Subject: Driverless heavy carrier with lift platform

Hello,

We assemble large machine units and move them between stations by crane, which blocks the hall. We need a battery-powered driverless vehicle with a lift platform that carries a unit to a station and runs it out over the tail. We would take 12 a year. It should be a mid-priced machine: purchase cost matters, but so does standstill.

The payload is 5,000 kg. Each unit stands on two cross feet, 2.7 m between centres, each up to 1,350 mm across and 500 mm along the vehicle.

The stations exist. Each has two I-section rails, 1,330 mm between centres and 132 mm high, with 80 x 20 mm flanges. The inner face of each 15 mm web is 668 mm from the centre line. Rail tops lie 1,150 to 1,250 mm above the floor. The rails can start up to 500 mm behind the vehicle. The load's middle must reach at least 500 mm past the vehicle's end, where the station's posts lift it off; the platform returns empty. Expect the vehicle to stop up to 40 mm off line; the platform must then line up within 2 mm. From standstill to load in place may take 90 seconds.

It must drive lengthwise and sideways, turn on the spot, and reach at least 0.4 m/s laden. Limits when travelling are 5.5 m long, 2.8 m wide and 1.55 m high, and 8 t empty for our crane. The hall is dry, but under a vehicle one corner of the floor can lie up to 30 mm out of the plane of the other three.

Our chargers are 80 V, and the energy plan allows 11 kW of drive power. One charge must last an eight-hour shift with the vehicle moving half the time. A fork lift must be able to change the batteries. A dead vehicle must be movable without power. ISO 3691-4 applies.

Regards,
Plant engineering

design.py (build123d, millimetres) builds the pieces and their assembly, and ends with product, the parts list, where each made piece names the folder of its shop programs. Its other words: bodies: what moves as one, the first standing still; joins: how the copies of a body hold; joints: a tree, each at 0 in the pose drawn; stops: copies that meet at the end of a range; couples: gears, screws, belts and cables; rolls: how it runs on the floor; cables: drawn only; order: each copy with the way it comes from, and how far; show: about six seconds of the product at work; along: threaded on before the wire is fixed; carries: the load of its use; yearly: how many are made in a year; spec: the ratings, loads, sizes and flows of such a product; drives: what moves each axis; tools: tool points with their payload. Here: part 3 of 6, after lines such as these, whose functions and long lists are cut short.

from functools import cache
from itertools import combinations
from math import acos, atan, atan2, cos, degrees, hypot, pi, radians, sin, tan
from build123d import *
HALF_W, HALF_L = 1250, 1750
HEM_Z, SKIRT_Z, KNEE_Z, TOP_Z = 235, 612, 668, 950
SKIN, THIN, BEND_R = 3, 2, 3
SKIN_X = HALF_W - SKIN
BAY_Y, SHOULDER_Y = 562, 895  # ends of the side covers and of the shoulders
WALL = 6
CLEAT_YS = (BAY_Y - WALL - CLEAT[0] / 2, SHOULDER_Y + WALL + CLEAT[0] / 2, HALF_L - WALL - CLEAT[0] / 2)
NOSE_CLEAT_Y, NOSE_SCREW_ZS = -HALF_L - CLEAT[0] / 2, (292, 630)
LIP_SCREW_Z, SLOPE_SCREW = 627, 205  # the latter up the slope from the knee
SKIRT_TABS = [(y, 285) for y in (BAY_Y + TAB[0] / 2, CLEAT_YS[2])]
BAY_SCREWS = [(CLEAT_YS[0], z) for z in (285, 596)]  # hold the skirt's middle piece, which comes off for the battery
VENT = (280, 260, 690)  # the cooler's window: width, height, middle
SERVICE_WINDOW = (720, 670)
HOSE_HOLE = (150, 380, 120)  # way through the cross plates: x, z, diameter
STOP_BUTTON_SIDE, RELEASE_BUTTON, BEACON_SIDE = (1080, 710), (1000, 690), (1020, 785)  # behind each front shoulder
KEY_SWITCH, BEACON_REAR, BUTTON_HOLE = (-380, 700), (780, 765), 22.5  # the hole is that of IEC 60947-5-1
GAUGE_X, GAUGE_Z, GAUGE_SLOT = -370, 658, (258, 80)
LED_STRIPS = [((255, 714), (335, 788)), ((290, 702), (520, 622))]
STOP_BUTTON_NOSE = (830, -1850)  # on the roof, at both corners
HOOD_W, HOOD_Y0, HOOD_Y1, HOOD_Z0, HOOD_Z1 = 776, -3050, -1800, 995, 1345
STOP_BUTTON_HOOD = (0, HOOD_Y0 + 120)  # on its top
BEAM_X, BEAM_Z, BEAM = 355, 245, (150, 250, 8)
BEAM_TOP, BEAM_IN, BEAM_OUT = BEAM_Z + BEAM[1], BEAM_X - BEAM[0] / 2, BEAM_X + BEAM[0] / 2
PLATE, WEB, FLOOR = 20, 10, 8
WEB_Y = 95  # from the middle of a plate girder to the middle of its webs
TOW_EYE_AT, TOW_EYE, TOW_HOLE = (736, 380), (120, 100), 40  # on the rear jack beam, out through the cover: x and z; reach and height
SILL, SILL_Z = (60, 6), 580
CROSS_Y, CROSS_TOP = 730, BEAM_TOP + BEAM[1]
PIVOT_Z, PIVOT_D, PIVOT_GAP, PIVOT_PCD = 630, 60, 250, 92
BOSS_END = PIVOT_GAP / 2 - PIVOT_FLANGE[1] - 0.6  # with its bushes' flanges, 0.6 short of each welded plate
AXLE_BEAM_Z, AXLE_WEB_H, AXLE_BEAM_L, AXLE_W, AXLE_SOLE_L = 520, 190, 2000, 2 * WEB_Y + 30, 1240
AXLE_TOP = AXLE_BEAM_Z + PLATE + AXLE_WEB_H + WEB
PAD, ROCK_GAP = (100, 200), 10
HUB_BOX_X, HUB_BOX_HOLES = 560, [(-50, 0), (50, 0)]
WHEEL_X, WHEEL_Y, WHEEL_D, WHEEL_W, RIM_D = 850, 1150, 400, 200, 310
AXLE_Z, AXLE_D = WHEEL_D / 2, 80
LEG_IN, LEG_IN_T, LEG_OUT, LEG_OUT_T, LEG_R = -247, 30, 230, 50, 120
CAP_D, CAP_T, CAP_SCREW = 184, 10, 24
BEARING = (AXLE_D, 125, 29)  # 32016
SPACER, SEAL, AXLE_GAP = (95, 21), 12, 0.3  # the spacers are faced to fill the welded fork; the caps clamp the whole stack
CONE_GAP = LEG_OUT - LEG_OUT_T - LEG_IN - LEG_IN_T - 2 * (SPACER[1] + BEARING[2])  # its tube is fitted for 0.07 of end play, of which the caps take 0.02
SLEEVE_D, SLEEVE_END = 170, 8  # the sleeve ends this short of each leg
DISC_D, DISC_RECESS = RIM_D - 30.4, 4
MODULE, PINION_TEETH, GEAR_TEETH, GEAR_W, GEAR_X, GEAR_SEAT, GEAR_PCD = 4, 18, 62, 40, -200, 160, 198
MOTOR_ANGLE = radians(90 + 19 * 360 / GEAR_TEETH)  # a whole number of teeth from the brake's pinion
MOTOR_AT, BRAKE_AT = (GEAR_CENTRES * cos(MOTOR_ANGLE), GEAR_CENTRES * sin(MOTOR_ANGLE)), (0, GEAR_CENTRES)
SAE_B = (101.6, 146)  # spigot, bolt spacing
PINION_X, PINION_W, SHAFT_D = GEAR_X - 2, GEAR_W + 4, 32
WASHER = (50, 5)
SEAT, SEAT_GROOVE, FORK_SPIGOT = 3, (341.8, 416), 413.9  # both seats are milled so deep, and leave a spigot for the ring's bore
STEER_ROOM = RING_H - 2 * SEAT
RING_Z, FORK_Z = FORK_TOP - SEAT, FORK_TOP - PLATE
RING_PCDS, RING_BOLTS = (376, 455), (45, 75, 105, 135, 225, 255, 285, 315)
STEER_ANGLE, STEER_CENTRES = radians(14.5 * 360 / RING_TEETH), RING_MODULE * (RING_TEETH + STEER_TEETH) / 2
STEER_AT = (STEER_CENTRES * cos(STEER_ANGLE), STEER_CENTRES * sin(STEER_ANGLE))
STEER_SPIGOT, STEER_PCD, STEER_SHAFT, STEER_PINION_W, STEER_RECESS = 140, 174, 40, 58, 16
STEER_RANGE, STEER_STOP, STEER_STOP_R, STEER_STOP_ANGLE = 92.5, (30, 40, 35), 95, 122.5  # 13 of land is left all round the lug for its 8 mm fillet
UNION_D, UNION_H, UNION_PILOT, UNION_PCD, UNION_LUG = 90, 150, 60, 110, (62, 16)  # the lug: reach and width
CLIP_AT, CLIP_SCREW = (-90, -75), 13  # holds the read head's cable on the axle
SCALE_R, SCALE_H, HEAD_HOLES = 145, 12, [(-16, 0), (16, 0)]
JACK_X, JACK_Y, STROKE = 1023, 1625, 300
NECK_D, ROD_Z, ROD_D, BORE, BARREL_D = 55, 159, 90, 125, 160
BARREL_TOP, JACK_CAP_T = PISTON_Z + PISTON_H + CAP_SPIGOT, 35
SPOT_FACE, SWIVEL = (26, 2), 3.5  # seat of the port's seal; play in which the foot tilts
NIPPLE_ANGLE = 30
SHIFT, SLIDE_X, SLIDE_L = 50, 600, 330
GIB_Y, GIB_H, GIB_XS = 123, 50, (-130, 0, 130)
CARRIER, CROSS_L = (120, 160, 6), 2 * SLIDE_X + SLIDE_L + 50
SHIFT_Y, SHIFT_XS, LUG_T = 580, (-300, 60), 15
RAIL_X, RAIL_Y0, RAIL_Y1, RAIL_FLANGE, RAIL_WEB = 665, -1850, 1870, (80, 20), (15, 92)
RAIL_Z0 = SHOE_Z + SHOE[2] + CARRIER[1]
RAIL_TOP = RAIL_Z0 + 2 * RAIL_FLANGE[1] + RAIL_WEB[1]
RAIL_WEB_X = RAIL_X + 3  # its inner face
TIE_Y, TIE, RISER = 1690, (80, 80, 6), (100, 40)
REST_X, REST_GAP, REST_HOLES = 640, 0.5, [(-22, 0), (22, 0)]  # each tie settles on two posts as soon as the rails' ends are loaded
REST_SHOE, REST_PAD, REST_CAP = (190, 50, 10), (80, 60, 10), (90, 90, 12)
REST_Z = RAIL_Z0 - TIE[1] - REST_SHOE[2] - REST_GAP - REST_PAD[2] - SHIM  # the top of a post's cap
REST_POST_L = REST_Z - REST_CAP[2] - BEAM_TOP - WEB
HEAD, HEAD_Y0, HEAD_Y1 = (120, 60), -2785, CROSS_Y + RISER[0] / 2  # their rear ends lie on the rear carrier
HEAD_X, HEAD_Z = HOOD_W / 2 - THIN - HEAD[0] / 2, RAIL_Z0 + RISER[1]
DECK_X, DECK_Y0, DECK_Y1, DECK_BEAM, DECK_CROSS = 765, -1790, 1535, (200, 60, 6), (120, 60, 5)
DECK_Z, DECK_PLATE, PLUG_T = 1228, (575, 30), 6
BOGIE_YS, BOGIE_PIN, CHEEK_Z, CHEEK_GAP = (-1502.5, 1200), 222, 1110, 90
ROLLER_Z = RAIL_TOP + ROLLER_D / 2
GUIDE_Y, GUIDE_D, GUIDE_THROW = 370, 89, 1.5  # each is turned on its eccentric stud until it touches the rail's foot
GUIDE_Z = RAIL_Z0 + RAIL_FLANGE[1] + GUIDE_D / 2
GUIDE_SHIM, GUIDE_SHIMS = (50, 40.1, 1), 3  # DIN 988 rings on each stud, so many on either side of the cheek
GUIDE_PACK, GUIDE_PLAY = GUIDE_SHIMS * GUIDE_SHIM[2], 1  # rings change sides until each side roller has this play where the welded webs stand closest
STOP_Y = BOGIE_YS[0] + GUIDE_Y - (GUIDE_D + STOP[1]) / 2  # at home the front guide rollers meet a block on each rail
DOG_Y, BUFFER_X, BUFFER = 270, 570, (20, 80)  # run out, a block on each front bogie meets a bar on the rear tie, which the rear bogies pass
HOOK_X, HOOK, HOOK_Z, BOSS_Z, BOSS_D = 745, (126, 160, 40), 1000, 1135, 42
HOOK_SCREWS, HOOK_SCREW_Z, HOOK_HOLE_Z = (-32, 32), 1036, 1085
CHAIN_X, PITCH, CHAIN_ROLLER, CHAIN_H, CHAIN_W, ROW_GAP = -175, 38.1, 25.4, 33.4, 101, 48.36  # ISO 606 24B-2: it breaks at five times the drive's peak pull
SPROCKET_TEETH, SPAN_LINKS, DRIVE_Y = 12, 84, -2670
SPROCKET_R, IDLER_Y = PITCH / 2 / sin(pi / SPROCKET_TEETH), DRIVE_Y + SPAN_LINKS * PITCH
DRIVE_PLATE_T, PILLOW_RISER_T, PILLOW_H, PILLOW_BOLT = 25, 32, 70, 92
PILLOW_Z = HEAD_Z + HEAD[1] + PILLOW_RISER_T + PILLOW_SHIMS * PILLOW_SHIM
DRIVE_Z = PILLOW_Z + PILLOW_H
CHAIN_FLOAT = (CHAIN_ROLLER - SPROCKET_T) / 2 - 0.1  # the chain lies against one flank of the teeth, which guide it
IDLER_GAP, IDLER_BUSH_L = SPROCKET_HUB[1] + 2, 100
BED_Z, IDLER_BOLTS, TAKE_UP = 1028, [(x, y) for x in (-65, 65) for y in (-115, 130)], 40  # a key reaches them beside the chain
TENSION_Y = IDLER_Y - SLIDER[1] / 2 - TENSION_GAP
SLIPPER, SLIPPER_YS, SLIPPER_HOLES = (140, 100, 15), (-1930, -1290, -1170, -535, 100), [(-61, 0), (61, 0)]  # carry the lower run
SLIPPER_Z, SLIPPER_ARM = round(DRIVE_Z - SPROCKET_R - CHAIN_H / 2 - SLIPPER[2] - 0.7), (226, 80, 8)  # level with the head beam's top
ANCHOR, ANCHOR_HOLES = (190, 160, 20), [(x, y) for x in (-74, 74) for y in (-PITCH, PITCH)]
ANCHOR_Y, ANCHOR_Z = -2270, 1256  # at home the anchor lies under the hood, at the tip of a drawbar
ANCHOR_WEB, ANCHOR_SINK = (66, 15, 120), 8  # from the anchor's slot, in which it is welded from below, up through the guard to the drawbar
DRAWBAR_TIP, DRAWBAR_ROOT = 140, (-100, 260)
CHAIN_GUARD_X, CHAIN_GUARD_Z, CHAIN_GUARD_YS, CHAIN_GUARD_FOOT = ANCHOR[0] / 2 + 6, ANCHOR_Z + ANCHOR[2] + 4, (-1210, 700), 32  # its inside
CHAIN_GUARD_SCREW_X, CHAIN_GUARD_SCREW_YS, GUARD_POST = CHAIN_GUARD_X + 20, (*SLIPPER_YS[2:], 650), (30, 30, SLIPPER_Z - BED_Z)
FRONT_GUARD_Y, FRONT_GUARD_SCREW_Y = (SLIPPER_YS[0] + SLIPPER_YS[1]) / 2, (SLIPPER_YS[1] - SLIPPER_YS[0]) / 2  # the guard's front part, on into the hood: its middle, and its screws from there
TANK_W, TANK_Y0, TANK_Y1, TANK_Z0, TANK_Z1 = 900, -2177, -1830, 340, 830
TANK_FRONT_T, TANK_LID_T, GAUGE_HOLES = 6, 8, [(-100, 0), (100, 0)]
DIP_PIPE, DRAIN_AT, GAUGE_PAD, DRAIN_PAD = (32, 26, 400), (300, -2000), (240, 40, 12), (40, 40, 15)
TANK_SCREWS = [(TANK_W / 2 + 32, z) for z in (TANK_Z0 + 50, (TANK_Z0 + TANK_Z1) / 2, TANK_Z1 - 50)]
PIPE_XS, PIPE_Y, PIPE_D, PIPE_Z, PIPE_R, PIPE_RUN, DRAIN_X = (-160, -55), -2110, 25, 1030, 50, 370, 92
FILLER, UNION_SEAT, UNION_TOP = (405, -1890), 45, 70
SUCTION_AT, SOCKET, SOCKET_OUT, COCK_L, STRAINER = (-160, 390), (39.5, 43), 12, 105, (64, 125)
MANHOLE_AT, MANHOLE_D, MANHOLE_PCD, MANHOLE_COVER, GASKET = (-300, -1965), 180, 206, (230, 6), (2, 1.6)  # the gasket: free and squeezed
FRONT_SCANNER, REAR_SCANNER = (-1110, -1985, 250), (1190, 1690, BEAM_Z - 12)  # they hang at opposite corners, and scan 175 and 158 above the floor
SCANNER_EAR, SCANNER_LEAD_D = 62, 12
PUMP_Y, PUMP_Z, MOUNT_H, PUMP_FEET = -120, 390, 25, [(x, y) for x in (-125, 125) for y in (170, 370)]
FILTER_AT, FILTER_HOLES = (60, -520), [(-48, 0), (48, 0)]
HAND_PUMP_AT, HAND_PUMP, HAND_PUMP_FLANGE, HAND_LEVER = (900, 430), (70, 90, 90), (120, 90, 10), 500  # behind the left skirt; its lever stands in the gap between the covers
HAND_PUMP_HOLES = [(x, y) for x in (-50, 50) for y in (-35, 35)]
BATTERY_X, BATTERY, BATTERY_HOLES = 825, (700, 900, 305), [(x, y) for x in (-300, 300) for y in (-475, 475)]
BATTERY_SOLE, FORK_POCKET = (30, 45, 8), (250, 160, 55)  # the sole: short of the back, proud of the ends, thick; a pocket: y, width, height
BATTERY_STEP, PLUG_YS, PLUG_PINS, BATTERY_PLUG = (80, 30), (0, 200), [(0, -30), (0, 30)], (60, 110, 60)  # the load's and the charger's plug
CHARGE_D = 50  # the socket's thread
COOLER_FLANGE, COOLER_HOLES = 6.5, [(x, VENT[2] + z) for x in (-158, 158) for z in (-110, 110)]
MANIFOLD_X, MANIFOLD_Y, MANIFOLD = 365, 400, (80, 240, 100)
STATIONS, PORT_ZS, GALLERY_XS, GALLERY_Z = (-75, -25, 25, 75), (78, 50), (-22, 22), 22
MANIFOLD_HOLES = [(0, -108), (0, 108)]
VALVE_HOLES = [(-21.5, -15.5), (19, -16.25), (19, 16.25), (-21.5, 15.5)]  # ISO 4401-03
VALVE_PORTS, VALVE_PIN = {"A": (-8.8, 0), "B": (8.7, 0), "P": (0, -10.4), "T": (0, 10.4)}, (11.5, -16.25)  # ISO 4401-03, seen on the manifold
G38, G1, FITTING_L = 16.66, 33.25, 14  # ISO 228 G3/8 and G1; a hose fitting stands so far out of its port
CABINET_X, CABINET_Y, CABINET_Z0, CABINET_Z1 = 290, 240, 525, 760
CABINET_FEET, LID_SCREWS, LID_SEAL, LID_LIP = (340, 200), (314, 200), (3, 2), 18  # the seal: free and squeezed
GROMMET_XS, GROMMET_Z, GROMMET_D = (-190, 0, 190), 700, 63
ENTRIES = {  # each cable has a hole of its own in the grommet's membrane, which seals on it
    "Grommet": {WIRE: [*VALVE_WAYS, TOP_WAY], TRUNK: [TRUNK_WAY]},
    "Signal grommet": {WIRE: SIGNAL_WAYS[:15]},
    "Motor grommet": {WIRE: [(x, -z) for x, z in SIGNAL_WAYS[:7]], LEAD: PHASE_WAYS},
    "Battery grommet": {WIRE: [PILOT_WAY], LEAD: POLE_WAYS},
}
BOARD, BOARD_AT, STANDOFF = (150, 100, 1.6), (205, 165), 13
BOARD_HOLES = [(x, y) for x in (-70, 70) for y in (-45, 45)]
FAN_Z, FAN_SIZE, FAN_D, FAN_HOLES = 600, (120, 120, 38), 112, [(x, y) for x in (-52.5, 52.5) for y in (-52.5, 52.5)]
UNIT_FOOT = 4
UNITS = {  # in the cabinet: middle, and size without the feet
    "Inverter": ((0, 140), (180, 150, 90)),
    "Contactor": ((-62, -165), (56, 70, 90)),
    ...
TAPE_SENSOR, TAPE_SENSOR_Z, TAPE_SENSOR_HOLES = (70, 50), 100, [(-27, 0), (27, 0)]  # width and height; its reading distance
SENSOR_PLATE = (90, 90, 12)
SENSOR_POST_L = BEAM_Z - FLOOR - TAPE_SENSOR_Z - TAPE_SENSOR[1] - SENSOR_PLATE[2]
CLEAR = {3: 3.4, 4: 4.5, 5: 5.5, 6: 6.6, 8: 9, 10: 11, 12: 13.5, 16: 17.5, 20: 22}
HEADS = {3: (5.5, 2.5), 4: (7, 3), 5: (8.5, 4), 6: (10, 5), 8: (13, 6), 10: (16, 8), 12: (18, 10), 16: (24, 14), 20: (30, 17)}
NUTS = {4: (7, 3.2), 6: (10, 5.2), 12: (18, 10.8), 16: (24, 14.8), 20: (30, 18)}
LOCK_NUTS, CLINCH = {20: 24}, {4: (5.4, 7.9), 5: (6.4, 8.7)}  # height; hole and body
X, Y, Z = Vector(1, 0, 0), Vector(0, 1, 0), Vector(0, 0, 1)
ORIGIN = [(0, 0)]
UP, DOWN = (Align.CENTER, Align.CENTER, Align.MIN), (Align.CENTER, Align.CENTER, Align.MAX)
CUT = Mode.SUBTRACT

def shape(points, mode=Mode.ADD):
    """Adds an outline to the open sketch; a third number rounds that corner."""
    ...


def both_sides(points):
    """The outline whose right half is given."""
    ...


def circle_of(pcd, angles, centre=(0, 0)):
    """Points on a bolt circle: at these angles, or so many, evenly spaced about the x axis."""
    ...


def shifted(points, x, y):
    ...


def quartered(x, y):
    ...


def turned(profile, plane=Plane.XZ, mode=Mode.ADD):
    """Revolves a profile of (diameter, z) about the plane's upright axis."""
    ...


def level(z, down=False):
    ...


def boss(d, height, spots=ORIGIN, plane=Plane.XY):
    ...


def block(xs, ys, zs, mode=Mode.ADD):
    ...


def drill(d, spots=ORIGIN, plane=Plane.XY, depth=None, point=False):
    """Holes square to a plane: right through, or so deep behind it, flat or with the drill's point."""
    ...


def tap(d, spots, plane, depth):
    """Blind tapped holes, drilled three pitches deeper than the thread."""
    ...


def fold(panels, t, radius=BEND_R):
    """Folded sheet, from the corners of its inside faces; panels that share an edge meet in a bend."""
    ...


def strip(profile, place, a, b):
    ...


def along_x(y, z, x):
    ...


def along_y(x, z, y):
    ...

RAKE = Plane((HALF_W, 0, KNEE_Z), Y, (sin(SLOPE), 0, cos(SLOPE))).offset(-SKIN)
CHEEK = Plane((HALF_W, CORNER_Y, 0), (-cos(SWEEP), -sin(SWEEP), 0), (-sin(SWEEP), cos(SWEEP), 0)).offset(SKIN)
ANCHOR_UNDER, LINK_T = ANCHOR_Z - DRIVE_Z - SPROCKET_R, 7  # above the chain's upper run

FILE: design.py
@cache
def make_chain_anchor():
    with BuildPart() as part:
        with BuildSketch():
            RectangleRounded(*ANCHOR[:2], 12)
            Rectangle(ANCHOR_WEB[1] + 0.4, ANCHOR_WEB[2] + 0.4, mode=CUT)
        extrude(amount=ANCHOR[2])
        drill(16, ANCHOR_HOLES)
    return part.part


@cache
def make_drawbar():
    """A tongue on the front deck plate's edge; the anchor's web, at the origin, is welded to its side."""
    side, end, root = ANCHOR_WEB[1] / 2, ANCHOR_WEB[2] / 2 + 12, DECK_Y0 - ANCHOR_Y
    with BuildPart() as part:
        with BuildSketch():
            shape([(side, -end), (side + DRAWBAR_TIP, -end, 30), (DRAWBAR_ROOT[1], root), (DRAWBAR_ROOT[0], root), (side, end + 10, 60)])
        extrude(amount=DECK_PLATE[1])
    return part.part


@cache
def make_attachment_link():
    """The chain's link that travels with the deck: outer plates on three pins, bent out to a flange."""
    inner, under = CHAIN_W / 2 + CHAIN_FLOAT + 0.1, ANCHOR_UNDER - LINK_T
    with BuildPart() as part:
        with BuildSketch(Plane.XZ):
            shape(both_sides([(inner, under), (inner, -CHAIN_H / 2), (inner + LINK_T, -CHAIN_H / 2), (inner + LINK_T, under), (ANCHOR[0] / 2 - 3, under), (ANCHOR[0] / 2 - 3, ANCHOR_UNDER)]))
        extrude(amount=PITCH + CHAIN_H / 2, both=True)
        drill(CLEAR[16], ANCHOR_HOLES)
    return part.part


# ---------------------------------------------------------------- hydraulics and electrics


@cache
def make_tank_trough():
    """The bottom and the back."""
    with BuildPart() as part:
        fold(strip([(TANK_Y0, TANK_Z0), (TANK_Y1, TANK_Z0), (TANK_Y1, TANK_Z1)], along_x, -TANK_W / 2, TANK_W / 2), SKIN)
        drill(SOCKET[0] + 0.3, [SUCTION_AT], Plane.XZ)
        drill(20, [DRAIN_AT])
    return part.part


@cache
def make_tank_front():
    with BuildPart() as part:
        with BuildSketch():
            shape(both_sides([(TANK_W / 2, TANK_Z0 - 2 * SKIN), (TANK_W / 2, TANK_Z1)]))
        extrude(amount=TANK_FRONT_T)
        drill(CLEAR[12], [(GAUGE_X, GAUGE_Z + z) for z, _ in GAUGE_HOLES])
    return part.part

@cache
def make_tank_end():
    """Closes the trough and reaches back to the end wall, to which its flange is screwed; the origin is at half height."""
    x, y, half = TANK_W / 2 + SKIN, -HALF_L - SKIN, (TANK_Z1 - TANK_Z0) / 2 + 2 * SKIN
    with BuildPart() as part:
        fold(strip([(x, TANK_Y0 - TANK_FRONT_T - SKIN), (x, y), (x + 50, y)], lambda *p: p, -half, half), SKIN)
        drill(CLEAR[6], [(u, z - (TANK_Z0 + TANK_Z1) / 2) for u, z in TANK_SCREWS], Plane.XZ)
    return part.part


@cache
def make_tank_lid():
    with BuildPart() as part:
        with BuildSketch():
            shape(both_sides([(TANK_W / 2, TANK_Y0 - TANK_FRONT_T - SKIN), (TANK_W / 2, TANK_Y1 + 2 * SKIN)]))
        extrude(amount=TANK_LID_T)
        drill(24, [(x, PIPE_Y) for x in (*PIPE_XS, DRAIN_X)] + [FILLER])  # M24 x 1.5
        drill(MANHOLE_D, [MANHOLE_AT])
        drill(8, circle_of(MANHOLE_PCD, 6, MANHOLE_AT))
    return part.part


@cache
def make_manhole_cover(t, bore=0):
    """The cover through which the tank is cleaned, or its gasket."""
    with BuildPart() as part:
        Cylinder(MANHOLE_COVER[0] / 2, t, align=UP)
        drill(CLEAR[8], circle_of(MANHOLE_PCD, 6))
        if bore:
            drill(bore)
    return part.part


@cache
def make_tapped_pad(size, d, *spots):
    with BuildPart() as part:
        Box(*size, align=UP)
        drill(d, spots)
    return part.part


@cache
def make_hollow_bolt():
    """Holds the level gauge, and lets the oil into it."""
    with BuildPart() as part:
        add(make_hex_bolt(12, 40))
        drill(5, plane=level(-40, down=True), depth=32)
        drill(4, plane=Plane((6, 0, -11), Y, X), depth=12)
    return part.part


@cache
def make_tank_union():
    """Long enough for its nut to stand in the brow's window."""
    with BuildPart() as part:
        turned([(18, -12), (24, -12), (24, 0), (36, 0), (36, UNION_TOP), (PIPE_D, UNION_TOP), (PIPE_D, UNION_SEAT), (18, UNION_SEAT)])
        for z, flats, height in ((0, 41, 14), (UNION_SEAT + 1, 46, 22)):
            with BuildSketch(level(z)):
                RegularPolygon(flats / 2, 6, major_radius=False)
                Circle(17, mode=CUT)
            extrude(amount=height)
    return part.part


@cache
def make_return_pipe():
    """Rises from its union at the origin and bends back along +y."""
    rise = PIPE_Z - TANK_Z1 - TANK_LID_T - UNION_SEAT
    with BuildPart() as part:
        with BuildLine():
            FilletPolyline((0, 0, 0), (0, 0, rise), (0, PIPE_RUN, rise), radius=PIPE_R)
        with BuildSketch():
            Circle(PIPE_D / 2)
            Circle(PIPE_D / 2 - 2.5, mode=CUT)
        sweep()
    return part.part


@cache
def make_filler():
    with BuildPart() as part:
        turned([(0, -14), (24, -14), (24, 0), (40, 0), (40, 25), (76, 28), (76, 70, 12), (0, 70)])
    return part.part


@cache
def make_level_gauge():
    with BuildPart() as part:
        with BuildSketch():
            SlotOverall(240, 42)
        extrude(amount=22)
        drill(12, GAUGE_HOLES)
    return part.part


@cache
def make_suction_cock():
    """A ball valve with a tail for DN32 hose; its wing handle points to +x."""
    with BuildPart() as part:
        barbs = [p for z in range(68, COCK_L - 8, 10) for p in ((33.5, z), (31.5, z + 9.5))]
        turned([(25, -16), (G1, -16), (G1, 0), (46, 0), (46, 10), (50, 14), (50, 46), (46, 50), (46, 58), (31.5, 58), (31.5, 68), *barbs, (25, barbs[-1][1])])
        boss(14, 40, plane=Plane((0, 0, 30), Y, X))
        block((36, 48), (-5, 5), (5, 55))
    return part.part


@cache
def make_strainer():
    d, length = STRAINER
    with BuildPart() as part:
        turned([(25, -16), (G1, -16), (G1, 0), (46, 0), (46, 12), (d, 12), (d, length), (0, length), (0, length - 2), (d - 4, length - 2), (d - 4, 14), (25, 14)])
    return part.part


@cache
def make_scanner_tab(front):
    """Under the front one's end, which reaches out from the end wall, or under the rear one, which lies beneath the frame's corner, hangs a scanner."""
    wall, side = HALF_L - 2 - REAR_SCANNER[1], SKIN_X - 2 - REAR_SCANNER[0]
    with BuildPart() as part:
        with BuildSketch():
            if front:
                shape(both_sides([(60, -60, 15), (60, -HALF_L - FRONT_SCANNER[1])]))
            else:
                shape([(-70, wall), (side, wall, 3), (side, -60, 3), (25, -60), (-70, 35)])
        extrude(amount=FLOOR if front else BEAM_Z - REAR_SCANNER[2])
        drill(5, circle_of(2 * SCANNER_EAR, (135, 315)))
        drill(SCANNER_LEAD_D)
    return part.part


@cache
def make_scanner():
    """Its base lies on z = 0 and it scans 75 from there, over 275 degrees about +x."""
    with BuildPart() as part:
        turned([(0, 0), (100, 0), (100, 46), (92, 50), (70, 50), (84, 95), (84, 105), (0, 105)])
        block((-46, -30), (-16, 16), (50, 105))
        with BuildSketch():
            SlotCenterToCenter(2 * SCANNER_EAR, 18, rotation=90)
        extrude(amount=5)
        drill(CLEAR[5], [(0, s * SCANNER_EAR) for s in (-1, 1)])
    return part.part


@cache
def make_sensor_plate():
    with BuildPart() as part:
        Box(*SENSOR_PLATE, align=UP)
        drill(5, TAPE_SENSOR_HOLES)
        drill(20)
    return part.part


@cache
def make_pump_motor():
    """With its bell housing, whose SAE B face lies at the origin and looks to -y."""
    foot = BEAM_Z + MOUNT_H - PUMP_Z
    with BuildPart() as part:
        turned([(0, 0), (174, 0), (174, 16), (150, 20), (190, 100), (220, 100), (220, 440), (190, 470), (0, 470)], Plane.XY)
        block((-145, 145), (145, 395), (foot, foot + 12))
        block((-60, 60), (150, 390), (foot, -60))
        block((-50, 50), (385, 465), (60, 122))
        drill(CLEAR[8], [(x, y) for x, y in PUMP_FEET], level(foot + 12), 12)
        drill(SAE_B[0], plane=Plane.XZ, depth=12)
        drill(12, both_sides([(SAE_B[1] / 2, 0)]), Plane.XZ, 24)
    return part.part


@cache
def make_pump():
    with BuildPart() as part:
        with BuildSketch(Plane.XZ):
            shape([(0, 72, 45), (SAE_B[1] / 2 + 26, 0, 15), (0, -72, 45), (-SAE_B[1] / 2 - 26, 0, 15)])
        extrude(amount=16)
        turned([(0, 9), (SAE_B[0] - 0.05, 9), (SAE_B[0] - 0.05, 0), (110, 0), (124, -60), (124, -150), (0, -150)], Plane.XY)
        block((-60, 60), (-200, -150), (-65, 65))
        block((-35, 35), (-195, -110), (55, 100))
        drill(CLEAR[12], both_sides([(SAE_B[1] / 2, 0)]), Plane.XZ.offset(16), 16)
    return part.part


@cache
def make_hand_pump():
    """On its wall flange."""
    with BuildPart() as part:
        Box(*HAND_PUMP_FLANGE, align=UP)
        Box(*HAND_PUMP, align=UP)
        boss(40, 30, plane=level(HAND_PUMP[2]))
        turned([(0, 0), (20, 0), (20, HAND_LEVER - 110), (28, HAND_LEVER - 110), (28, HAND_LEVER, 8), (0, HAND_LEVER)], level(HAND_PUMP[2] + 16))
        drill(CLEAR[6], HAND_PUMP_HOLES)
    return part.part


@cache
def make_rubber_mount():
    with BuildPart() as part:
        turned([(0, -FLOOR), (8, -FLOOR), (8, 0), (40, 0), (36, MOUNT_H / 2), (40, MOUNT_H), (8, MOUNT_H), (8, MOUNT_H - 12), (0, MOUNT_H - 12)])
    return part.part


@cache
def make_filter():
    with BuildPart() as part:
        Box(120, 70, 8, align=UP)
        Box(76, 70, 70, align=UP)
        turned([(0, 70), (68, 70), (68, 215, 15), (0, 215)])
        drill(CLEAR[8], FILTER_HOLES)
    return part.part


@cache
def make_cooler():
    with BuildPart() as part:
        Box(340, 300, COOLER_FLANGE, align=UP)
        Box(290, 290, 65, align=UP)
        turned([(0, 65), (250, 65), (250, 105), (240, 105), (240, 70), (100, 70), (100, 125), (0, 125)])
        drill(CLEAR[6], shifted(COOLER_HOLES, 0, -VENT[2]))
    return part.part


def manifold_passages():
    """The drilled ways from the valves to the ports A and B and to the galleries P and T: mouth, direction, depth."""
    w, _, h = MANIFOLD
    ways = []
    for y in STATIONS:
        for port, z in zip("AB", PORT_ZS):
            ways += [(Vector(VALVE_PORTS[port][0], y, h), -Z, h - z + 4), (Vector(-w / 2, y, z), X, w / 2 + VALVE_PORTS[port][0])]
        for port, x in zip("PT", GALLERY_XS):
            way = Vector(x, 0, GALLERY_Z - h)
            ways.append((Vector(0, y + VALVE_PORTS[port][1], h) - way.normalized(), way.normalized(), way.length - 1))
    return ways


@cache
def make_manifold():
    """Four ISO 4401-03 stations; the G3/8 ports A and B face -x, the galleries run right through."""
    w, length, h = MANIFOLD
    with BuildPart() as part:
        Box(w, length, h, align=UP)
        drill(12, [(x, GALLERY_Z) for x in GALLERY_XS], Plane.XZ)
        for end in (Plane.XZ.offset(length / 2), Plane((0, length / 2, 0), X, Y)):
            tap(G38, [(x, GALLERY_Z * end.y_dir.Z) for x in GALLERY_XS], end, 13)
        tap(G38, [(y, z) for y in STATIONS for z in PORT_ZS], Plane((-w / 2, 0, 0), -Y, -X), 12)
        tap(5, [p for y in STATIONS for p in shifted(VALVE_HOLES, 0, y)], level(h), 12)
        drill(4, [(VALVE_PIN[0], y + VALVE_PIN[1]) for y in STATIONS], level(h), 5, point=True)
        for mouth, way, depth in manifold_passages():
            drill(7, plane=Plane(mouth, z_dir=-way), depth=depth, point=True)
        drill(CLEAR[8], MANIFOLD_HOLES)
    return part.part


@cache
def make_fitting(plug=False):
    with BuildPart() as part:
        with BuildSketch():
            RegularPolygon(11, 6, major_radius=False)
        extrude(amount=FITTING_L / 2)
        turned([(0, -10), (G38 - 2, -10), (G38, -9), (G38, 0), (0, 0)])
        if not plug:
            boss(18, FITTING_L)
            drill(10)
    return part.part


@cache
def make_valve():
    with BuildPart() as part:
        Box(70, 46, 22, align=UP)
        block((-35, 35), (-11, 11), (22, 48))
        for side in (-1, 1):
            for d, length in ((44, 62), (18, 72)):  # a coil, and the knob that moves the spool by hand
                boss(d, length, [(0, 25)], Plane((side * 35, 0, 0), Y * side, X * side))
        block((-70, 70), (-11, 11), (46, 75))
        drill(CLEAR[5], VALVE_HOLES)
    return part.part


@cache
def make_battery():
    """Its shrouded contacts stand in a step at -x; a fork lift takes it out under the sill."""
    (w, length, h), (short, proud, t), (step, drop), (y, width, height) = BATTERY, BATTERY_SOLE, BATTERY_STEP, FORK_POCKET
    with BuildPart() as part:
        Box(w, length, h, align=UP)
        fillet(part.edges().filter_by(Axis.Z), 15)
        block((short - w / 2, w / 2), (-length / 2 - proud, length / 2 + proud), (0, t))
        block((-w / 2, step - w / 2), (-length / 2, length / 2), (h - drop, h), CUT)
        for s in (-1, 1):
            block((-w / 2, w / 2), (s * y - width / 2, s * y + width / 2), (t, t + height), CUT)
        boss(30, 25, [p for plug in PLUG_YS for p in shifted(PLUG_PINS, (step - w) / 2, plug)], level(h - drop))
        drill(CLEAR[8], BATTERY_HOLES)
    return part.part


@cache
def make_battery_plug():
    w, length, h = BATTERY_PLUG
    with BuildPart() as part:
        Box(w, length, h, align=UP)
        block((-w / 2, w / 2), (-length / 2 - 15, length / 2 + 15), (h - 10, h))  # finger grips
        drill(29.98, PLUG_PINS, level(0, down=True), 27)
    return part.part


@cache
def make_cabinet_tray():
    with BuildPart() as part:
        fold(strip([(-CABINET_Y, CABINET_Z1), (-CABINET_Y, CABINET_Z0), (CABINET_Y, CABINET_Z0), (CABINET_Y, CABINET_Z1)], along_x, -CABINET_X, CABINET_X), SKIN)
        drill(GROMMET_D, [(x, GROMMET_Z) for x in GROMMET_XS], Plane.XZ)
        drill(FAN_D, [(0, FAN_Z)], Plane.XZ)
        drill(CLINCH[4][0], shifted(FAN_HOLES, 0, FAN_Z), Plane.XZ)
        drill(4.2, [p for at in quartered(*BOARD_AT) for p in shifted(BOARD_HOLES, *at)])
        drill(CLINCH[5][0], UNIT_HOLES)
    return part.part


@cache
def make_cabinet_side():
    x, z0, z1 = CABINET_X + SKIN, BEAM_TOP + SKIN, CABINET_Z1 - SKIN
    with BuildPart() as part:
        fold(strip([(CABINET_FEET[0] + 15, z0), (x, z0), (x, z1), (LID_SCREWS[0] + 12, z1)], along_y, -CABINET_Y - 8, CABINET_Y + 8), SKIN)
        drill(CLEAR[8], [(CABINET_FEET[0], s * CABINET_FEET[1]) for s in (-1, 1)], level(z0), SKIN)
        drill(GROMMET_D, [(0, GROMMET_Z)], Plane.YZ)
        drill(CLINCH[5][0], [(LID_SCREWS[0], s * LID_SCREWS[1]) for s in (-1, 1)], level(CABINET_Z1), SKIN)
    return part.part


@cache
def make_cabinet_lid():
    """Closed, with a drip edge over the fan and over the air's way out."""
    x, y = LID_SCREWS[0] + 16, CABINET_Y + 10
    with BuildPart() as part:
        fold(strip([(-y, -LID_LIP), (-y, 0), (y, 0), (y, -LID_LIP)], along_x, -x, x), SKIN)
        drill(CLEAR[5], quartered(*LID_SCREWS))
    return part.part


@cache
def make_lid_seal():
    with BuildPart() as part:
        with BuildSketch():
            Rectangle(2 * LID_SCREWS[0] + 24, 2 * CABINET_Y + 12)
            Rectangle(2 * CABINET_X - 10, 2 * CABINET_Y - 10, mode=CUT)
        extrude(amount=-LID_SEAL[0])
        drill(CLEAR[5], quartered(*LID_SCREWS))
    return part.part


@cache
def make_fan(height=FAN_SIZE[2]):
    """The filter fan, or the flatter filter at the outlet."""
    with BuildPart() as part:
        with BuildSketch():
            RectangleRounded(*FAN_SIZE[:2], 5)
            for outer in range(FAN_D, 50, -18):  # the guard's rings and spokes
                Circle(outer / 2, mode=CUT)
                Circle(outer / 2 - 7)
            Rectangle(FAN_D + 2, 4)
            Rectangle(4, FAN_D + 2)
        extrude(amount=height)
        drill(CLEAR[4], FAN_HOLES)
    return part.part


@cache
def make_grommet(d, t=SKIN):
    """For a hole of d in a wall of t, whose far face is z = 0."""
    with BuildPart() as part:
        turned([(d - 10, -3), (d + 2, -3), (d + 4, 0), (d, 0), (d, t), (d + 10, t), (d + 8, t + 3), (d - 10, t + 3)])
    return part.part


@cache
def make_cable_entry(name):
    """A grommet of the cabinet, closed by a membrane."""
    with BuildPart() as part:
        add(make_grommet(GROMMET_D))
        boss(GROMMET_D - 8, SKIN)
        for d, spots in ENTRIES[name].items():
            drill(d, spots)
    return part.part


def unit_holes(name):
    return both_sides([(UNITS[name][1][0] / 2 + 9, 0)])


UNIT_HOLES = [p for name in UNITS for p in shifted(unit_holes(name), *UNITS[name][0])]


@cache
def make_unit(name):
    """A bought unit in its case, on two feet."""
    w, length, h = UNITS[name][1]
    with BuildPart() as part:
        Box(w, length, h, align=UP)
        chamfer(part.edges().group_by(Axis.Z)[-1], 4)
        Box(w + 34, 24, UNIT_FOOT, align=UP)
        drill(CLEAR[5], unit_holes(name))
    return part.part


@cache
def make_driver_board():
    with BuildPart() as part:
        with BuildSketch():
            RectangleRounded(*BOARD[:2], 2)
        extrude(amount=BOARD[2])
        drill(3.2, BOARD_HOLES)
    return part.part


@cache
def make_sensor_box(holes, width, height):
    """A potted sensor or junction box on two screws."""
    span, d = holes
    with BuildPart() as part:
        Box(span + 16, width, height, align=UP)
        fillet(part.edges().filter_by(Axis.Z), 6)
        drill(CLEAR[d], both_sides([(span / 2, 0)]))
    return part.part


@cache
def make_cable_clip():
    """The cable runs along y."""
    with BuildPart() as part:
        block((-6, 6), (-6, 6), (0, 15))
        block((0, CLIP_SCREW + 6), (-6, 6), (0, 2))
        drill(6, [(0, 9)], Plane.XZ)
        drill(CLEAR[5], [(CLIP_SCREW, 0)])
    return part.part


@cache
def make_button(knob):
    """For a 22 mm panel hole, with its contact block behind."""
    with BuildPart() as part:
        turned([(0, -45), (21, -45), (21, -18), (22, -18), (22, 0), (30, 0), (30, 10), (22, 12), (22, 18), (knob, 20), (knob, 32, 8), (0, 32)])
    return part.part


@cache
def make_beacon():
    """For a 22 mm panel hole; the sounder lies in the middle of its dome."""
    with BuildPart() as part:
        turned([(0, -45), (21, -45), (21, -18), (22, -18), (22, 0), (65, 0), (65, 12), (62, 12), (58, 50, 14), (20, 50), (16, 44), (0, 44)])
    return part.part


@cache
def make_charge_socket():
    with BuildPart() as part:
        turned([(0, -60), (CHARGE_D - 2, -60), (CHARGE_D - 2, -20), (CHARGE_D, -20), (CHARGE_D, 0), (70, 0), (70, 6), (62, 8), (62, 30, 5), (0, 30)])
    return part.part


@cache
def make_ring_nut(d):
    with BuildPart() as part:
        with BuildSketch():
            RegularPolygon(0.6 * d + 3, 8)
            Circle(d / 2, mode=CUT)
        extrude(amount=7)
    return part.part


# ---------------------------------------------------------------- standard fasteners


@cache
def make_screw(standard, d, length):
    head, key = HEADS[d]
    shank = [(0, -length), (d - min(1.2, 0.24 * d), -length), (d, min(0.6, 0.12 * d) - length)]
    with BuildPart() as part:
        if standard == "ISO4762":
            turned([*shank, (d, 0), (head, 0), (head, 0.9 * d), (head - 0.18 * d, d), (0, d)])
            top = d
        elif standard == "ISO7380":
            turned([*shank, (d, 0), (1.75 * d, 0), (1.75 * d, 0.1 * d), (1.5 * d, 0.3 * d), (0.8 * d, 0.55 * d), (0, 0.55 * d)])
            top, key = 0.55 * d, round(0.6 * d)
        else:
            turned([*shank, (d, -0.62 * d), (2.24 * d, 0), (0, 0)])
            top, key = 0, key - 1
        with BuildSketch(level(top)):
            RegularPolygon(key / 2, 6, major_radius=False)
        extrude(amount=-0.4 * d, mode=CUT)
    return part.part


@cache
def make_hex_bolt(d, length):
    with BuildPart() as part:
        with BuildSketch():
            RegularPolygon(NUTS[d][0] / 2, 6, major_radius=False)
        extrude(amount=0.625 * d)
        turned([(0, -length), (d - 1.2, -length), (d, 0.6 - length), (d, 0), (0, 0)])
    return part.part


@cache
def make_nut(d):
    with BuildPart() as part:
        with BuildSketch():
            RegularPolygon(NUTS[d][0] / 2, 6, major_radius=False)
            Circle(d / 2, mode=CUT)
        extrude(amount=NUTS[d][1])
    return part.part


@cache
def make_lock_nut(d):
    (flats, height), top = NUTS[d], LOCK_NUTS[d]
    with BuildPart() as part:
        add(make_nut(d))
        turned([(d, height), (0.94 * flats, height), (0.8 * flats, top), (d, top)])
    return part.part


@cache
def make_clinch_nut(d):
    shank, body = CLINCH[d]
    with BuildPart() as part:
        turned([(d, -0.9), (shank, -0.9), (shank, 0), (body, 0), (body, 2), (d, 2)])
    return part.part


@cache
def make_pin(d, length, bore=0):
    """A stud, standoff or set screw, from z = 0; a negative length points down."""
    with BuildPart() as part:
        Cylinder(d / 2, abs(length), align=UP if length > 0 else DOWN)
        if bore:
            drill(bore)
    return part.part


# ---------------------------------------------------------------- places

ONE, SIDES, ENDS, CORNERS = [(1, 1)], [(-1, 1), (1, 1)], [(1, -1), (1, 1)], quartered(1, 1)
HALF_TURN = [Rot(0, 0, 180), Location()]


def flip(v, signs):
    v = Vector(v)
    return Vector(v.X * signs[0], v.Y * signs[1], v.Z)


def stand(where, points, z=Z, x=None):
    """Places at these points and their mirror images, for a piece that is symmetric about its own xz plane."""
    x = x or (X if abs(Vector(z).X) < 0.5 else Y)
    return [Plane(flip(p, s), flip(x, s), flip(z, s)).location for s in where for p in points]


def lay(where, points, x, y):
    """The same for a plate, which is turned over for the other hand."""
    return [Plane(flip(p, s), flip(x, s), flip(x, s).cross(flip(y, s))).location for s in where for p in points]


def on(places, points=ORIGIN, z=0, down=False):
    """Places at points of other pieces, along their z or against it."""
    return [place * Location((*p, z), (180 * down, 0, 0)) for place in places for p in points]


def hub(x, y=0, z=0):
    return WHEEL_X + x, WHEEL_Y + y, AXLE_Z + z


def steer(x, y, z):
    return WHEEL_X + x, WHEEL_Y + y, z


def hose_holes(end, y, way):
    return stand([(s, end[1]) for s in (-1, 1)], [(HOSE_HOLE[0], y, HOSE_HOLE[1])], Y * way)


def on_rake(y, out=0):
    return RAKE.from_local_coords((y, SLOPE_SCREW, out))


def on_cheek(u, v, out):
    """A point on the left cheek, so far outside its inner face."""
    return CHEEK.from_local_coords((u, v, -out))


def in_gap(spot):
    """On the rear face of both front shoulders."""
    return stand(SIDES, [(spot[0], -SHOULDER_Y, spot[1])], Y)


def on_tail(spot):
    return stand(SIDES, [(spot[0], HALF_L + SKIN, spot[1])], Y)


def entry(x, y, way):
    """A grommet in the cabinet's wall, with its own y upward."""
    return Plane((x, y, GROMMET_Z), Z.cross(way), way).location


AXLE_BEAMS = [turn * Pos(0, WHEEL_Y, AXLE_BEAM_Z) for turn in HALF_TURN]
JACK_BEAMS = [turn * Pos(0, JACK_Y, BEAM_Z) for turn in HALF_TURN]
PIVOT_PINS = stand(ENDS, [(0, WHEEL_Y + PIVOT_GAP / 2 + PLATE, PIVOT_Z)], Y)
HUBS = stand(CORNERS, [hub(0)], X, Z)
CAPS = [place for s in CORNERS for x, way in ((LEG_IN, -X), (LEG_OUT, X)) for place in stand([s], [hub(x)], way, Z)]
HUB_ENDS = [place for s in CORNERS for x, way in ((LEG_IN + LEG_IN_T, X), (LEG_OUT - LEG_OUT_T, -X)) for place in stand([s], [hub(x)], way, Z)]
MOTORS = stand(CORNERS, [hub(LEG_IN, *MOTOR_AT)], X, Y)
MOTOR_SHAFTS = stand(CORNERS, [hub(LEG_IN, *MOTOR_AT)], X, (0, -cos(MOTOR_ANGLE), -sin(MOTOR_ANGLE)))
BRAKES = stand(CORNERS, [hub(LEG_IN, *BRAKE_AT)], X, -Z)
PINION_SEAT = PINION_X - LEG_IN
RINGS = stand(CORNERS, [steer(0, 0, RING_Z)])
FORK_TOPS = on(RINGS, z=SEAT)
STEERING_PLATES = stand(CORNERS, [steer(0, 0, AXLE_BEAM_Z)], Z, STEER_AT)
STEER_MOTORS = stand(CORNERS, [steer(*STEER_AT, AXLE_BEAM_Z + PLATE)], -Z, -X)
STEER_SHAFTS = stand(CORNERS, [steer(*STEER_AT, AXLE_BEAM_Z + PLATE)], -Z, (-cos(STEER_ANGLE), -sin(STEER_ANGLE), 0))
STEER_SEAT, STEER_HUB = 12, STEER_PINION_W - STEER_RECESS
JACKS = stand(CORNERS, [(JACK_X, JACK_Y, 0)], Z, -X)
FEET = stand(CORNERS, [(JACK_X, JACK_Y, 0)], Z, (-cos(radians(NIPPLE_ANGLE)), -sin(radians(NIPPLE_ANGLE)), 0))
JACK_TOP, ROD_PORT_X = BARREL_TOP + JACK_CAP_T, JACK_X - BARREL_D / 2 + SPOT_FACE[1]
PEDESTALS = stand(CORNERS, [(SLIDE_X, CROSS_Y, CROSS_TOP)])
GIBS = [place * Rot(0, 0, turn) * Pos(0, GIB_Y, PLATE) for place in PEDESTALS for turn in (0, 180)]
REST_CAPS = stand(CORNERS, [(REST_X, TIE_Y, REST_Z)])
DECK_STOPS = stand(SIDES, [(RAIL_WEB_X, STOP_Y, (RAIL_Z0 + RAIL_TOP) / 2)], X, Z) + stand(SIDES, [(RAIL_X - CHEEK_GAP / 2 - PLATE, BOGIE_YS[0] + DOG_Y, GUIDE_Z)], X, Z)
BOGIES = [(sx, y, way) for y, way in zip(BOGIE_YS, (Y, -Y)) for sx in (-1, 1)]
ROLLERS = [place for sx, y, way in BOGIES for place in stand([(sx, 1)], [(RAIL_X, y + s * BOGIE_PIN, ROLLER_Z) for s in (-1, 1)], X, Y)]
GUIDES = [place for sx, y, way in BOGIES for place in stand([(sx, 1)], [(RAIL_X - CHEEK_GAP / 2, y + way.Y * GUIDE_Y, GUIDE_Z)], X, way)]
GUIDE_SHIM_ZS = [top - (n + 1) * GUIDE_SHIM[2] for top in (GUIDE_PACK, -PLATE) for n in range(GUIDE_SHIMS)]  # from the collar to the washer
HOOKS = [place for sx, y, way in BOGIES for place in stand([(sx, 1)], [(HOOK_X, y, BOSS_Z)], X, Z)]
HOOK_BLOCKS = on(HOOKS, [(HOOK_SCREW_Z - BOSS_Z, 0)])
AXLE_END, IDLER_END = CHEEK_GAP / 2 + PLATE, IDLER_GAP / 2 + PLATE
DRIVE = stand(ONE, [(CHAIN_X, DRIVE_Y, DRIVE_Z)], -X, Y)
IDLER = stand(ONE, [(CHAIN_X, IDLER_Y, DRIVE_Z)], -X, Y)
TENSIONER = [Plane((CHAIN_X, TENSION_Y, BED_Z), X, -Y).location]
SLIPPERS = [Pos(CHAIN_X, y, SLIPPER_Z) for y in SLIPPER_YS]
ANCHOR_AT = [Pos(CHAIN_X, ANCHOR_Y, DRIVE_Z + SPROCKET_R)]
PILLOW_RISER = stand(ONE, [(-HEAD_X, DRIVE_Y, HEAD_Z + HEAD[1])], Z, Y)
PILLOW_FEET = stand(ONE, [(-HEAD_X, DRIVE_Y + s * PILLOW_BOLT, PILLOW_Z + 25) for s in (-1, 1)])
SLIDER_SLOTS = on([Pos(CHAIN_X, IDLER_Y, BED_Z)], IDLER_BOLTS, PLATE)
CHAIN_GUARD_FEET = [Pos(CHAIN_X + s * CHAIN_GUARD_SCREW_X, y, SLIPPER_Z + THIN) for s in (-1, 1) for y in CHAIN_GUARD_SCREW_YS]
FRONT_GUARD_FEET = [Pos(CHAIN_X + sx * CHAIN_GUARD_SCREW_X, FRONT_GUARD_Y + sy * FRONT_GUARD_SCREW_Y, SLIPPER_Z + THIN) for sx, sy in CORNERS]
DECK_GAP, TUBE_ENDS = DECK_X - DECK_BEAM[0], [CHAIN_X + s * (CHAIN_GUARD_X + THIN + 27 + PLUG_T) for s in (-1, 1)]  # a finger's gap beside the guard
MANIFOLDS = [Location((sx * MANIFOLD_X, sy * MANIFOLD_Y, BEAM_TOP), (0, 0, 90 - 90 * sx)) for sx, sy in CORNERS]
VALVES = on(MANIFOLDS, [(0, y) for y in STATIONS], MANIFOLD[2])
PORTS = stand(ONE, [(-MANIFOLD[0] / 2, y, z) for y in STATIONS for z in PORT_ZS], -X) + stand(ENDS, [(x, MANIFOLD[1] / 2, GALLERY_Z) for x in GALLERY_XS], Y, Z)

PLUGGED = [(1, 9), (2, 9), (3, 0), (3, 1)]  # manifold and port: the blind ends of the two return lines, and a spare station for a tool on the deck
BATTERIES = [turn * Pos(BATTERY_X, 0, BEAM_Z) for turn in HALF_TURN]
BATTERY_PLUGS = on(BATTERIES, [((BATTERY_STEP[0] - BATTERY[0]) / 2, y) for y in PLUG_YS], BATTERY[2] - BATTERY_STEP[1])
BOARDS = [Location((sx * BOARD_AT[0], sy * BOARD_AT[1], CABINET_Z0 - SKIN + STANDOFF), (0, 0, 90 - 90 * sy)) for sx, sy in CORNERS]
SCANNERS = stand(ONE, [FRONT_SCANNER], -Z, -X - Y) + stand(ONE, [REAR_SCANNER], -Z, X + Y)
TAPE_SENSORS = stand(ONE, [(0, 0, TAPE_SENSOR_Z + TAPE_SENSOR[1])], -Z)
BUTTONS = in_gap(STOP_BUTTON_SIDE) + on_tail(SERVICE_WINDOW) + stand(SIDES, [(*STOP_BUTTON_NOSE, TOP_Z)]) + stand(ONE, [(*STOP_BUTTON_HOOD, HOOD_Z1)])
RELEASE_BUTTONS, BEACONS = in_gap(RELEASE_BUTTON), in_gap(BEACON_SIDE) + on_tail(BEACON_REAR)
HAND_PUMPS = stand(ONE, [(HAND_PUMP_AT[0], -BAY_Y, HAND_PUMP_AT[1])], -Y)
KEY_SWITCHES = stand(ONE, [(KEY_SWITCH[0], HALF_L + SKIN, KEY_SWITCH[1])], Y)
CHARGE_SOCKETS = stand(ONE, [(-KEY_SWITCH[0], HALF_L + SKIN, KEY_SWITCH[1])], Y)
PANEL_UNITS = {  # their places, and the wall that each one's nut clamps
    "Stop button": (BUTTONS, [WALL] * 2 + [SKIN] * 4 + [THIN]),
    "Key switch": (KEY_SWITCHES, [SKIN]),
    "Release button": (RELEASE_BUTTONS, [WALL] * 2),
    "Beacon": (BEACONS, [WALL] * 2 + [SKIN] * 2),
}
OUTLET, FAN = (stand([end], [(0, CABINET_Y + SKIN, FAN_Z)], Y) for end in ENDS)
LID_TOP = CABINET_Z1 + LID_SEAL[1] + SKIN
CLIPS = stand(CORNERS, [steer(*CLIP_AT, AXLE_TOP)], Z, Y)
HUB_BOXES = stand(CORNERS, [(HUB_BOX_X, WHEEL_Y, AXLE_TOP)])
COOLER = [Plane((0, HALF_L - WALL, VENT[2]), X, -Y).location]
GAUGE = stand(ONE, [(GAUGE_X, TANK_Y0 - TANK_FRONT_T, GAUGE_Z)], -Y, Z)
DRAIN = stand(ONE, [(*DRAIN_AT, TANK_Z0 - SKIN)], -Z)
LID_Z = TANK_Z1 + TANK_LID_T
MANHOLE = [Pos(*MANHOLE_AT, LID_Z)]
SUCTION_PORT = stand(ONE, [(SUCTION_AT[0], TANK_Y1 + SKIN + SOCKET_OUT, SUCTION_AT[1])], Y, -Z)
LED_PLACES = [stand(SIDES, [on_cheek(*a, 0)], -CHEEK.z_dir, on_cheek(*b, 0) - on_cheek(*a, 0)) for a, b in LED_STRIPS]
NOSE_CLEATS = stand(SIDES, [on_rake(NOSE_CLEAT_Y)], RAKE.z_dir, Y)
NOSE_TABS = stand(SIDES, [(SKIN_X, NOSE_CLEAT_Y, z) for z in NOSE_SCREW_ZS], X, Y)

PLACES = {
    # chassis
    "Floor": [Pos(0, 0, BEAM_Z - FLOOR)],
    "Main beam": [turn * Pos(BEAM_X, 0, BEAM_Z + BEAM[1] / 2) for turn in HALF_TURN],
    "Pivot plate": lay(ENDS, [(0, WHEEL_Y + s * (PIVOT_GAP + PLATE) / 2, 0) for s in (-1, 1)], X, Z),
    "Jack beam sole": JACK_BEAMS,
    "Jack beam web": lay(ENDS, [(0, JACK_Y + s * WEB_Y, 0) for s in (-1, 1)], X, Z),
    "Jack beam top": on(JACK_BEAMS, z=BEAM[1]),
    "Tow eye": lay(SIDES, [(TOW_EYE_AT[0], JACK_Y + WEB_Y + WEB / 2, TOW_EYE_AT[1])], Y, Z),
    "Cross beam": stand(ENDS, [(0, CROSS_Y, BEAM_TOP + BEAM[1] / 2)]),
    "Cross beam plug": stand(CORNERS, [(CROSS_L / 2, CROSS_Y, BEAM_TOP + BEAM[1] / 2)], X),
    "Pedestal": PEDESTALS,
    "Fixed lug": lay(ENDS, [(SHIFT_XS[0], SHIFT_Y, CROSS_TOP + LUG_T / 2)], X, Y),
    "Axle packer": stand(SIDES, [(BEAM_X, -WHEEL_Y, (BEAM_TOP + AXLE_BEAM_Z) / 2)], Z, Y),
    "Rock stop": stand(SIDES, [(BEAM_X, WHEEL_Y, (BEAM_TOP + AXLE_BEAM_Z - ROCK_GAP) / 2)], Z, Y),
    "Rest post": stand(CORNERS, [(REST_X, TIE_Y, BEAM_TOP + WEB + REST_POST_L / 2)], X, Z),
    "Rest cap": on(REST_CAPS, z=-REST_CAP[2]),
    "Battery guide": lay(CORNERS, [(BATTERY_X, 0, BEAM_Z + LUG_T / 2)], X, Y),
    "Sensor post": stand(ONE, [(0, 0, BEAM_Z - FLOOR - SENSOR_POST_L / 2)], X, Z),
    "Sensor plate": on(TAPE_SENSORS, down=True),
    "Scanner tab": [Pos(*FRONT_SCANNER)],
    "Rear scanner tab": [Pos(*REAR_SCANNER)],
    "Bay wall": lay(CORNERS, [(0, BAY_Y - WALL / 2, 0)], X, Z),
    "End wall": lay(ENDS, [(0, HALF_L - WALL / 2, 0)], X, Z),
    "Sill": [turn * Plane((SKIN_X, 0, SILL_Z + SILL[0]), -Y, -Z).location for turn in HALF_TURN],
    "Front shoulder wall": lay(SIDES, [(0, -SHOULDER_Y - WALL / 2, 0)], X, Z),
    "Rear shoulder wall": lay(SIDES, [(0, SHOULDER_Y + WALL / 2, 0)], X, Z),
    "Cleat": stand(CORNERS, [on_rake(y) for y in CLEAT_YS], RAKE.z_dir, Y),
    "Nose cleat": NOSE_CLEATS,
    "Nose tab": NOSE_TABS,
    "Skirt tab": stand(CORNERS, [(SKIN_X, y, z) for y, z in SKIRT_TABS], X, Y),
    "Bay tab": stand(CORNERS, [(SKIN_X, *BAY_SCREWS[0])], X, Y),
    "Pivot plate grommet": [p for end in ENDS for s in (-1, 1) for p in hose_holes(end, WHEEL_Y + s * PIVOT_GAP / 2, s)],
    "Web grommet": [p for end in ENDS for s in (-1, 1) for p in hose_holes(end, JACK_Y + s * (WEB_Y - WEB / 2), s)],
    "Wall grommet": hose_holes(ENDS[0], HALF_L - WALL, 1),
    # axle beams
    "Axle sole": on(AXLE_BEAMS, z=PLATE / 2),
    "Steering plate": STEERING_PLATES[::3],
    "Steering plate mirrored": STEERING_PLATES[1:3],
    "Axle web": lay(ENDS, [(0, WHEEL_Y + s * WEB_Y, AXLE_BEAM_Z + PLATE) for s in (-1, 1)], X, Z),
    "Axle top": on(AXLE_BEAMS, z=PLATE + AXLE_WEB_H),
    "Pivot boss": stand(ENDS, [(0, WHEEL_Y, PIVOT_Z)], Y),
    "Pivot bush": [p for end in ENDS for s in (-1, 1) for p in stand([end], [(0, WHEEL_Y + s * BOSS_END, PIVOT_Z)], Y * s)],
    "Pivot pin": PIVOT_PINS,
    "Pivot screw": on(PIVOT_PINS, circle_of(PIVOT_PCD, 4), 12),
    "Steer stop": [r * Rot(0, 0, 180 + s * STEER_STOP_ANGLE) * Pos(STEER_STOP_R, 0, STEER_ROOM - STEER_STOP[2] / 2) for r in FORK_TOPS for s in (-1, 1)],
    "Read head": stand(CORNERS, [steer(0, -SCALE_R, AXLE_BEAM_Z)]),
    "Read head screw": on(stand(CORNERS, [steer(0, -SCALE_R, AXLE_BEAM_Z)]), HEAD_HOLES, PLATE),
    "Junction box": HUB_BOXES,
    "Junction screw": on(HUB_BOXES, HUB_BOX_HOLES, 18),
    "Cable clip": CLIPS,
    "Clip screw": on(CLIPS, [(CLIP_SCREW, 0)], 2),
    "Axle grommet": stand(CORNERS, [steer(0, 0, AXLE_TOP - WEB)]),
    # forks and steering
    "Fork plate": stand(CORNERS, [steer(0, 0, FORK_Z)]),
    "Inner leg": lay(CORNERS, [hub(LEG_IN + LEG_IN_T / 2)], Y, Z),
    "Outer leg": lay(CORNERS, [hub(LEG_OUT - LEG_OUT_T / 2)], Y, Z),
    "Steer lug": on(FORK_TOPS, [(-STEER_STOP_R, 0)], STEER_STOP[2] / 2),
    "Union rotor": FORK_TOPS,
    "Union housing": FORK_TOPS,
    "Union screw": on(FORK_TOPS, circle_of(UNION_PCD, 4), 10),
    "Steer scale": FORK_TOPS,
    "Scale screw": on(FORK_TOPS, circle_of(2 * SCALE_R - 28, 2), 4),
    "Slewing gear ring": RINGS,
    "Slewing inner ring": RINGS,
    "Fork bolt": on(FORK_TOPS, circle_of(RING_PCDS[1], RING_BOLTS), -PLATE, True),
    "Ring bolt": on(FORK_TOPS, circle_of(RING_PCDS[0], RING_BOLTS), STEER_ROOM + PLATE),
    "Steering motor": STEER_MOTORS,
    "Steering shaft": STEER_SHAFTS,
    "Steer pinion": on(STEER_SHAFTS, z=STEER_SEAT),
    "Steer washer": on(STEER_SHAFTS, z=STEER_SEAT + STEER_HUB),
    "Steer pinion screw": on(STEER_SHAFTS, z=STEER_SEAT + STEER_HUB + WASHER[1]),
    "Steering motor screw": on(STEER_MOTORS, circle_of(STEER_PCD, 6), -15, True),
    # wheels and their drives
    "Hub sleeve": HUBS,
    "Hub disc": [h * Rot(turn, 0, 0) * Pos(0, 0, WHEEL_W / 2 - DISC_RECESS) for h in HUBS for turn in (180, 0)],
    "Rim": HUBS,
    "Gear flange": on(HUBS, z=GEAR_X + GEAR_W),
    "Tyre": HUBS,
    "Bearing cup": on(HUB_ENDS, z=SPACER[1]),
    "Bearing cone": on(HUB_ENDS, z=SPACER[1]),
    "Hub seal": on(HUB_ENDS, z=SLEEVE_END),
    "Axle spacer": HUB_ENDS,
    "Cone spacer": on(HUB_ENDS[::2], z=SPACER[1] + BEARING[2] + CONE_GAP / 2),
    "Wheel gear": on(HUBS, z=GEAR_X),
    "Gear screw": on(HUBS, circle_of(GEAR_PCD, 6), GEAR_X, True),
    "Axle": on(HUBS, z=LEG_IN + AXLE_GAP),
    "Axle cap": CAPS,
    "Cap screw": on(CAPS, both_sides([(CAP_SCREW, 0)]), CAP_T),
    "Wheel motor": MOTORS,
    "Motor shaft": MOTOR_SHAFTS,
    "Drive pinion": on(MOTOR_SHAFTS, z=PINION_SEAT),
    "Drive washer": on(MOTOR_SHAFTS, z=PINION_SEAT + PINION_W),
    "Drive pinion screw": on(MOTOR_SHAFTS, z=PINION_SEAT + PINION_W + WASHER[1]),
    "Motor screw": on(MOTORS, circle_of(SAE_B[1], 2), -18, True),
    "Brake": BRAKES,
    "Brake shaft": BRAKES,
    "Brake pinion": on(BRAKES, z=PINION_SEAT),
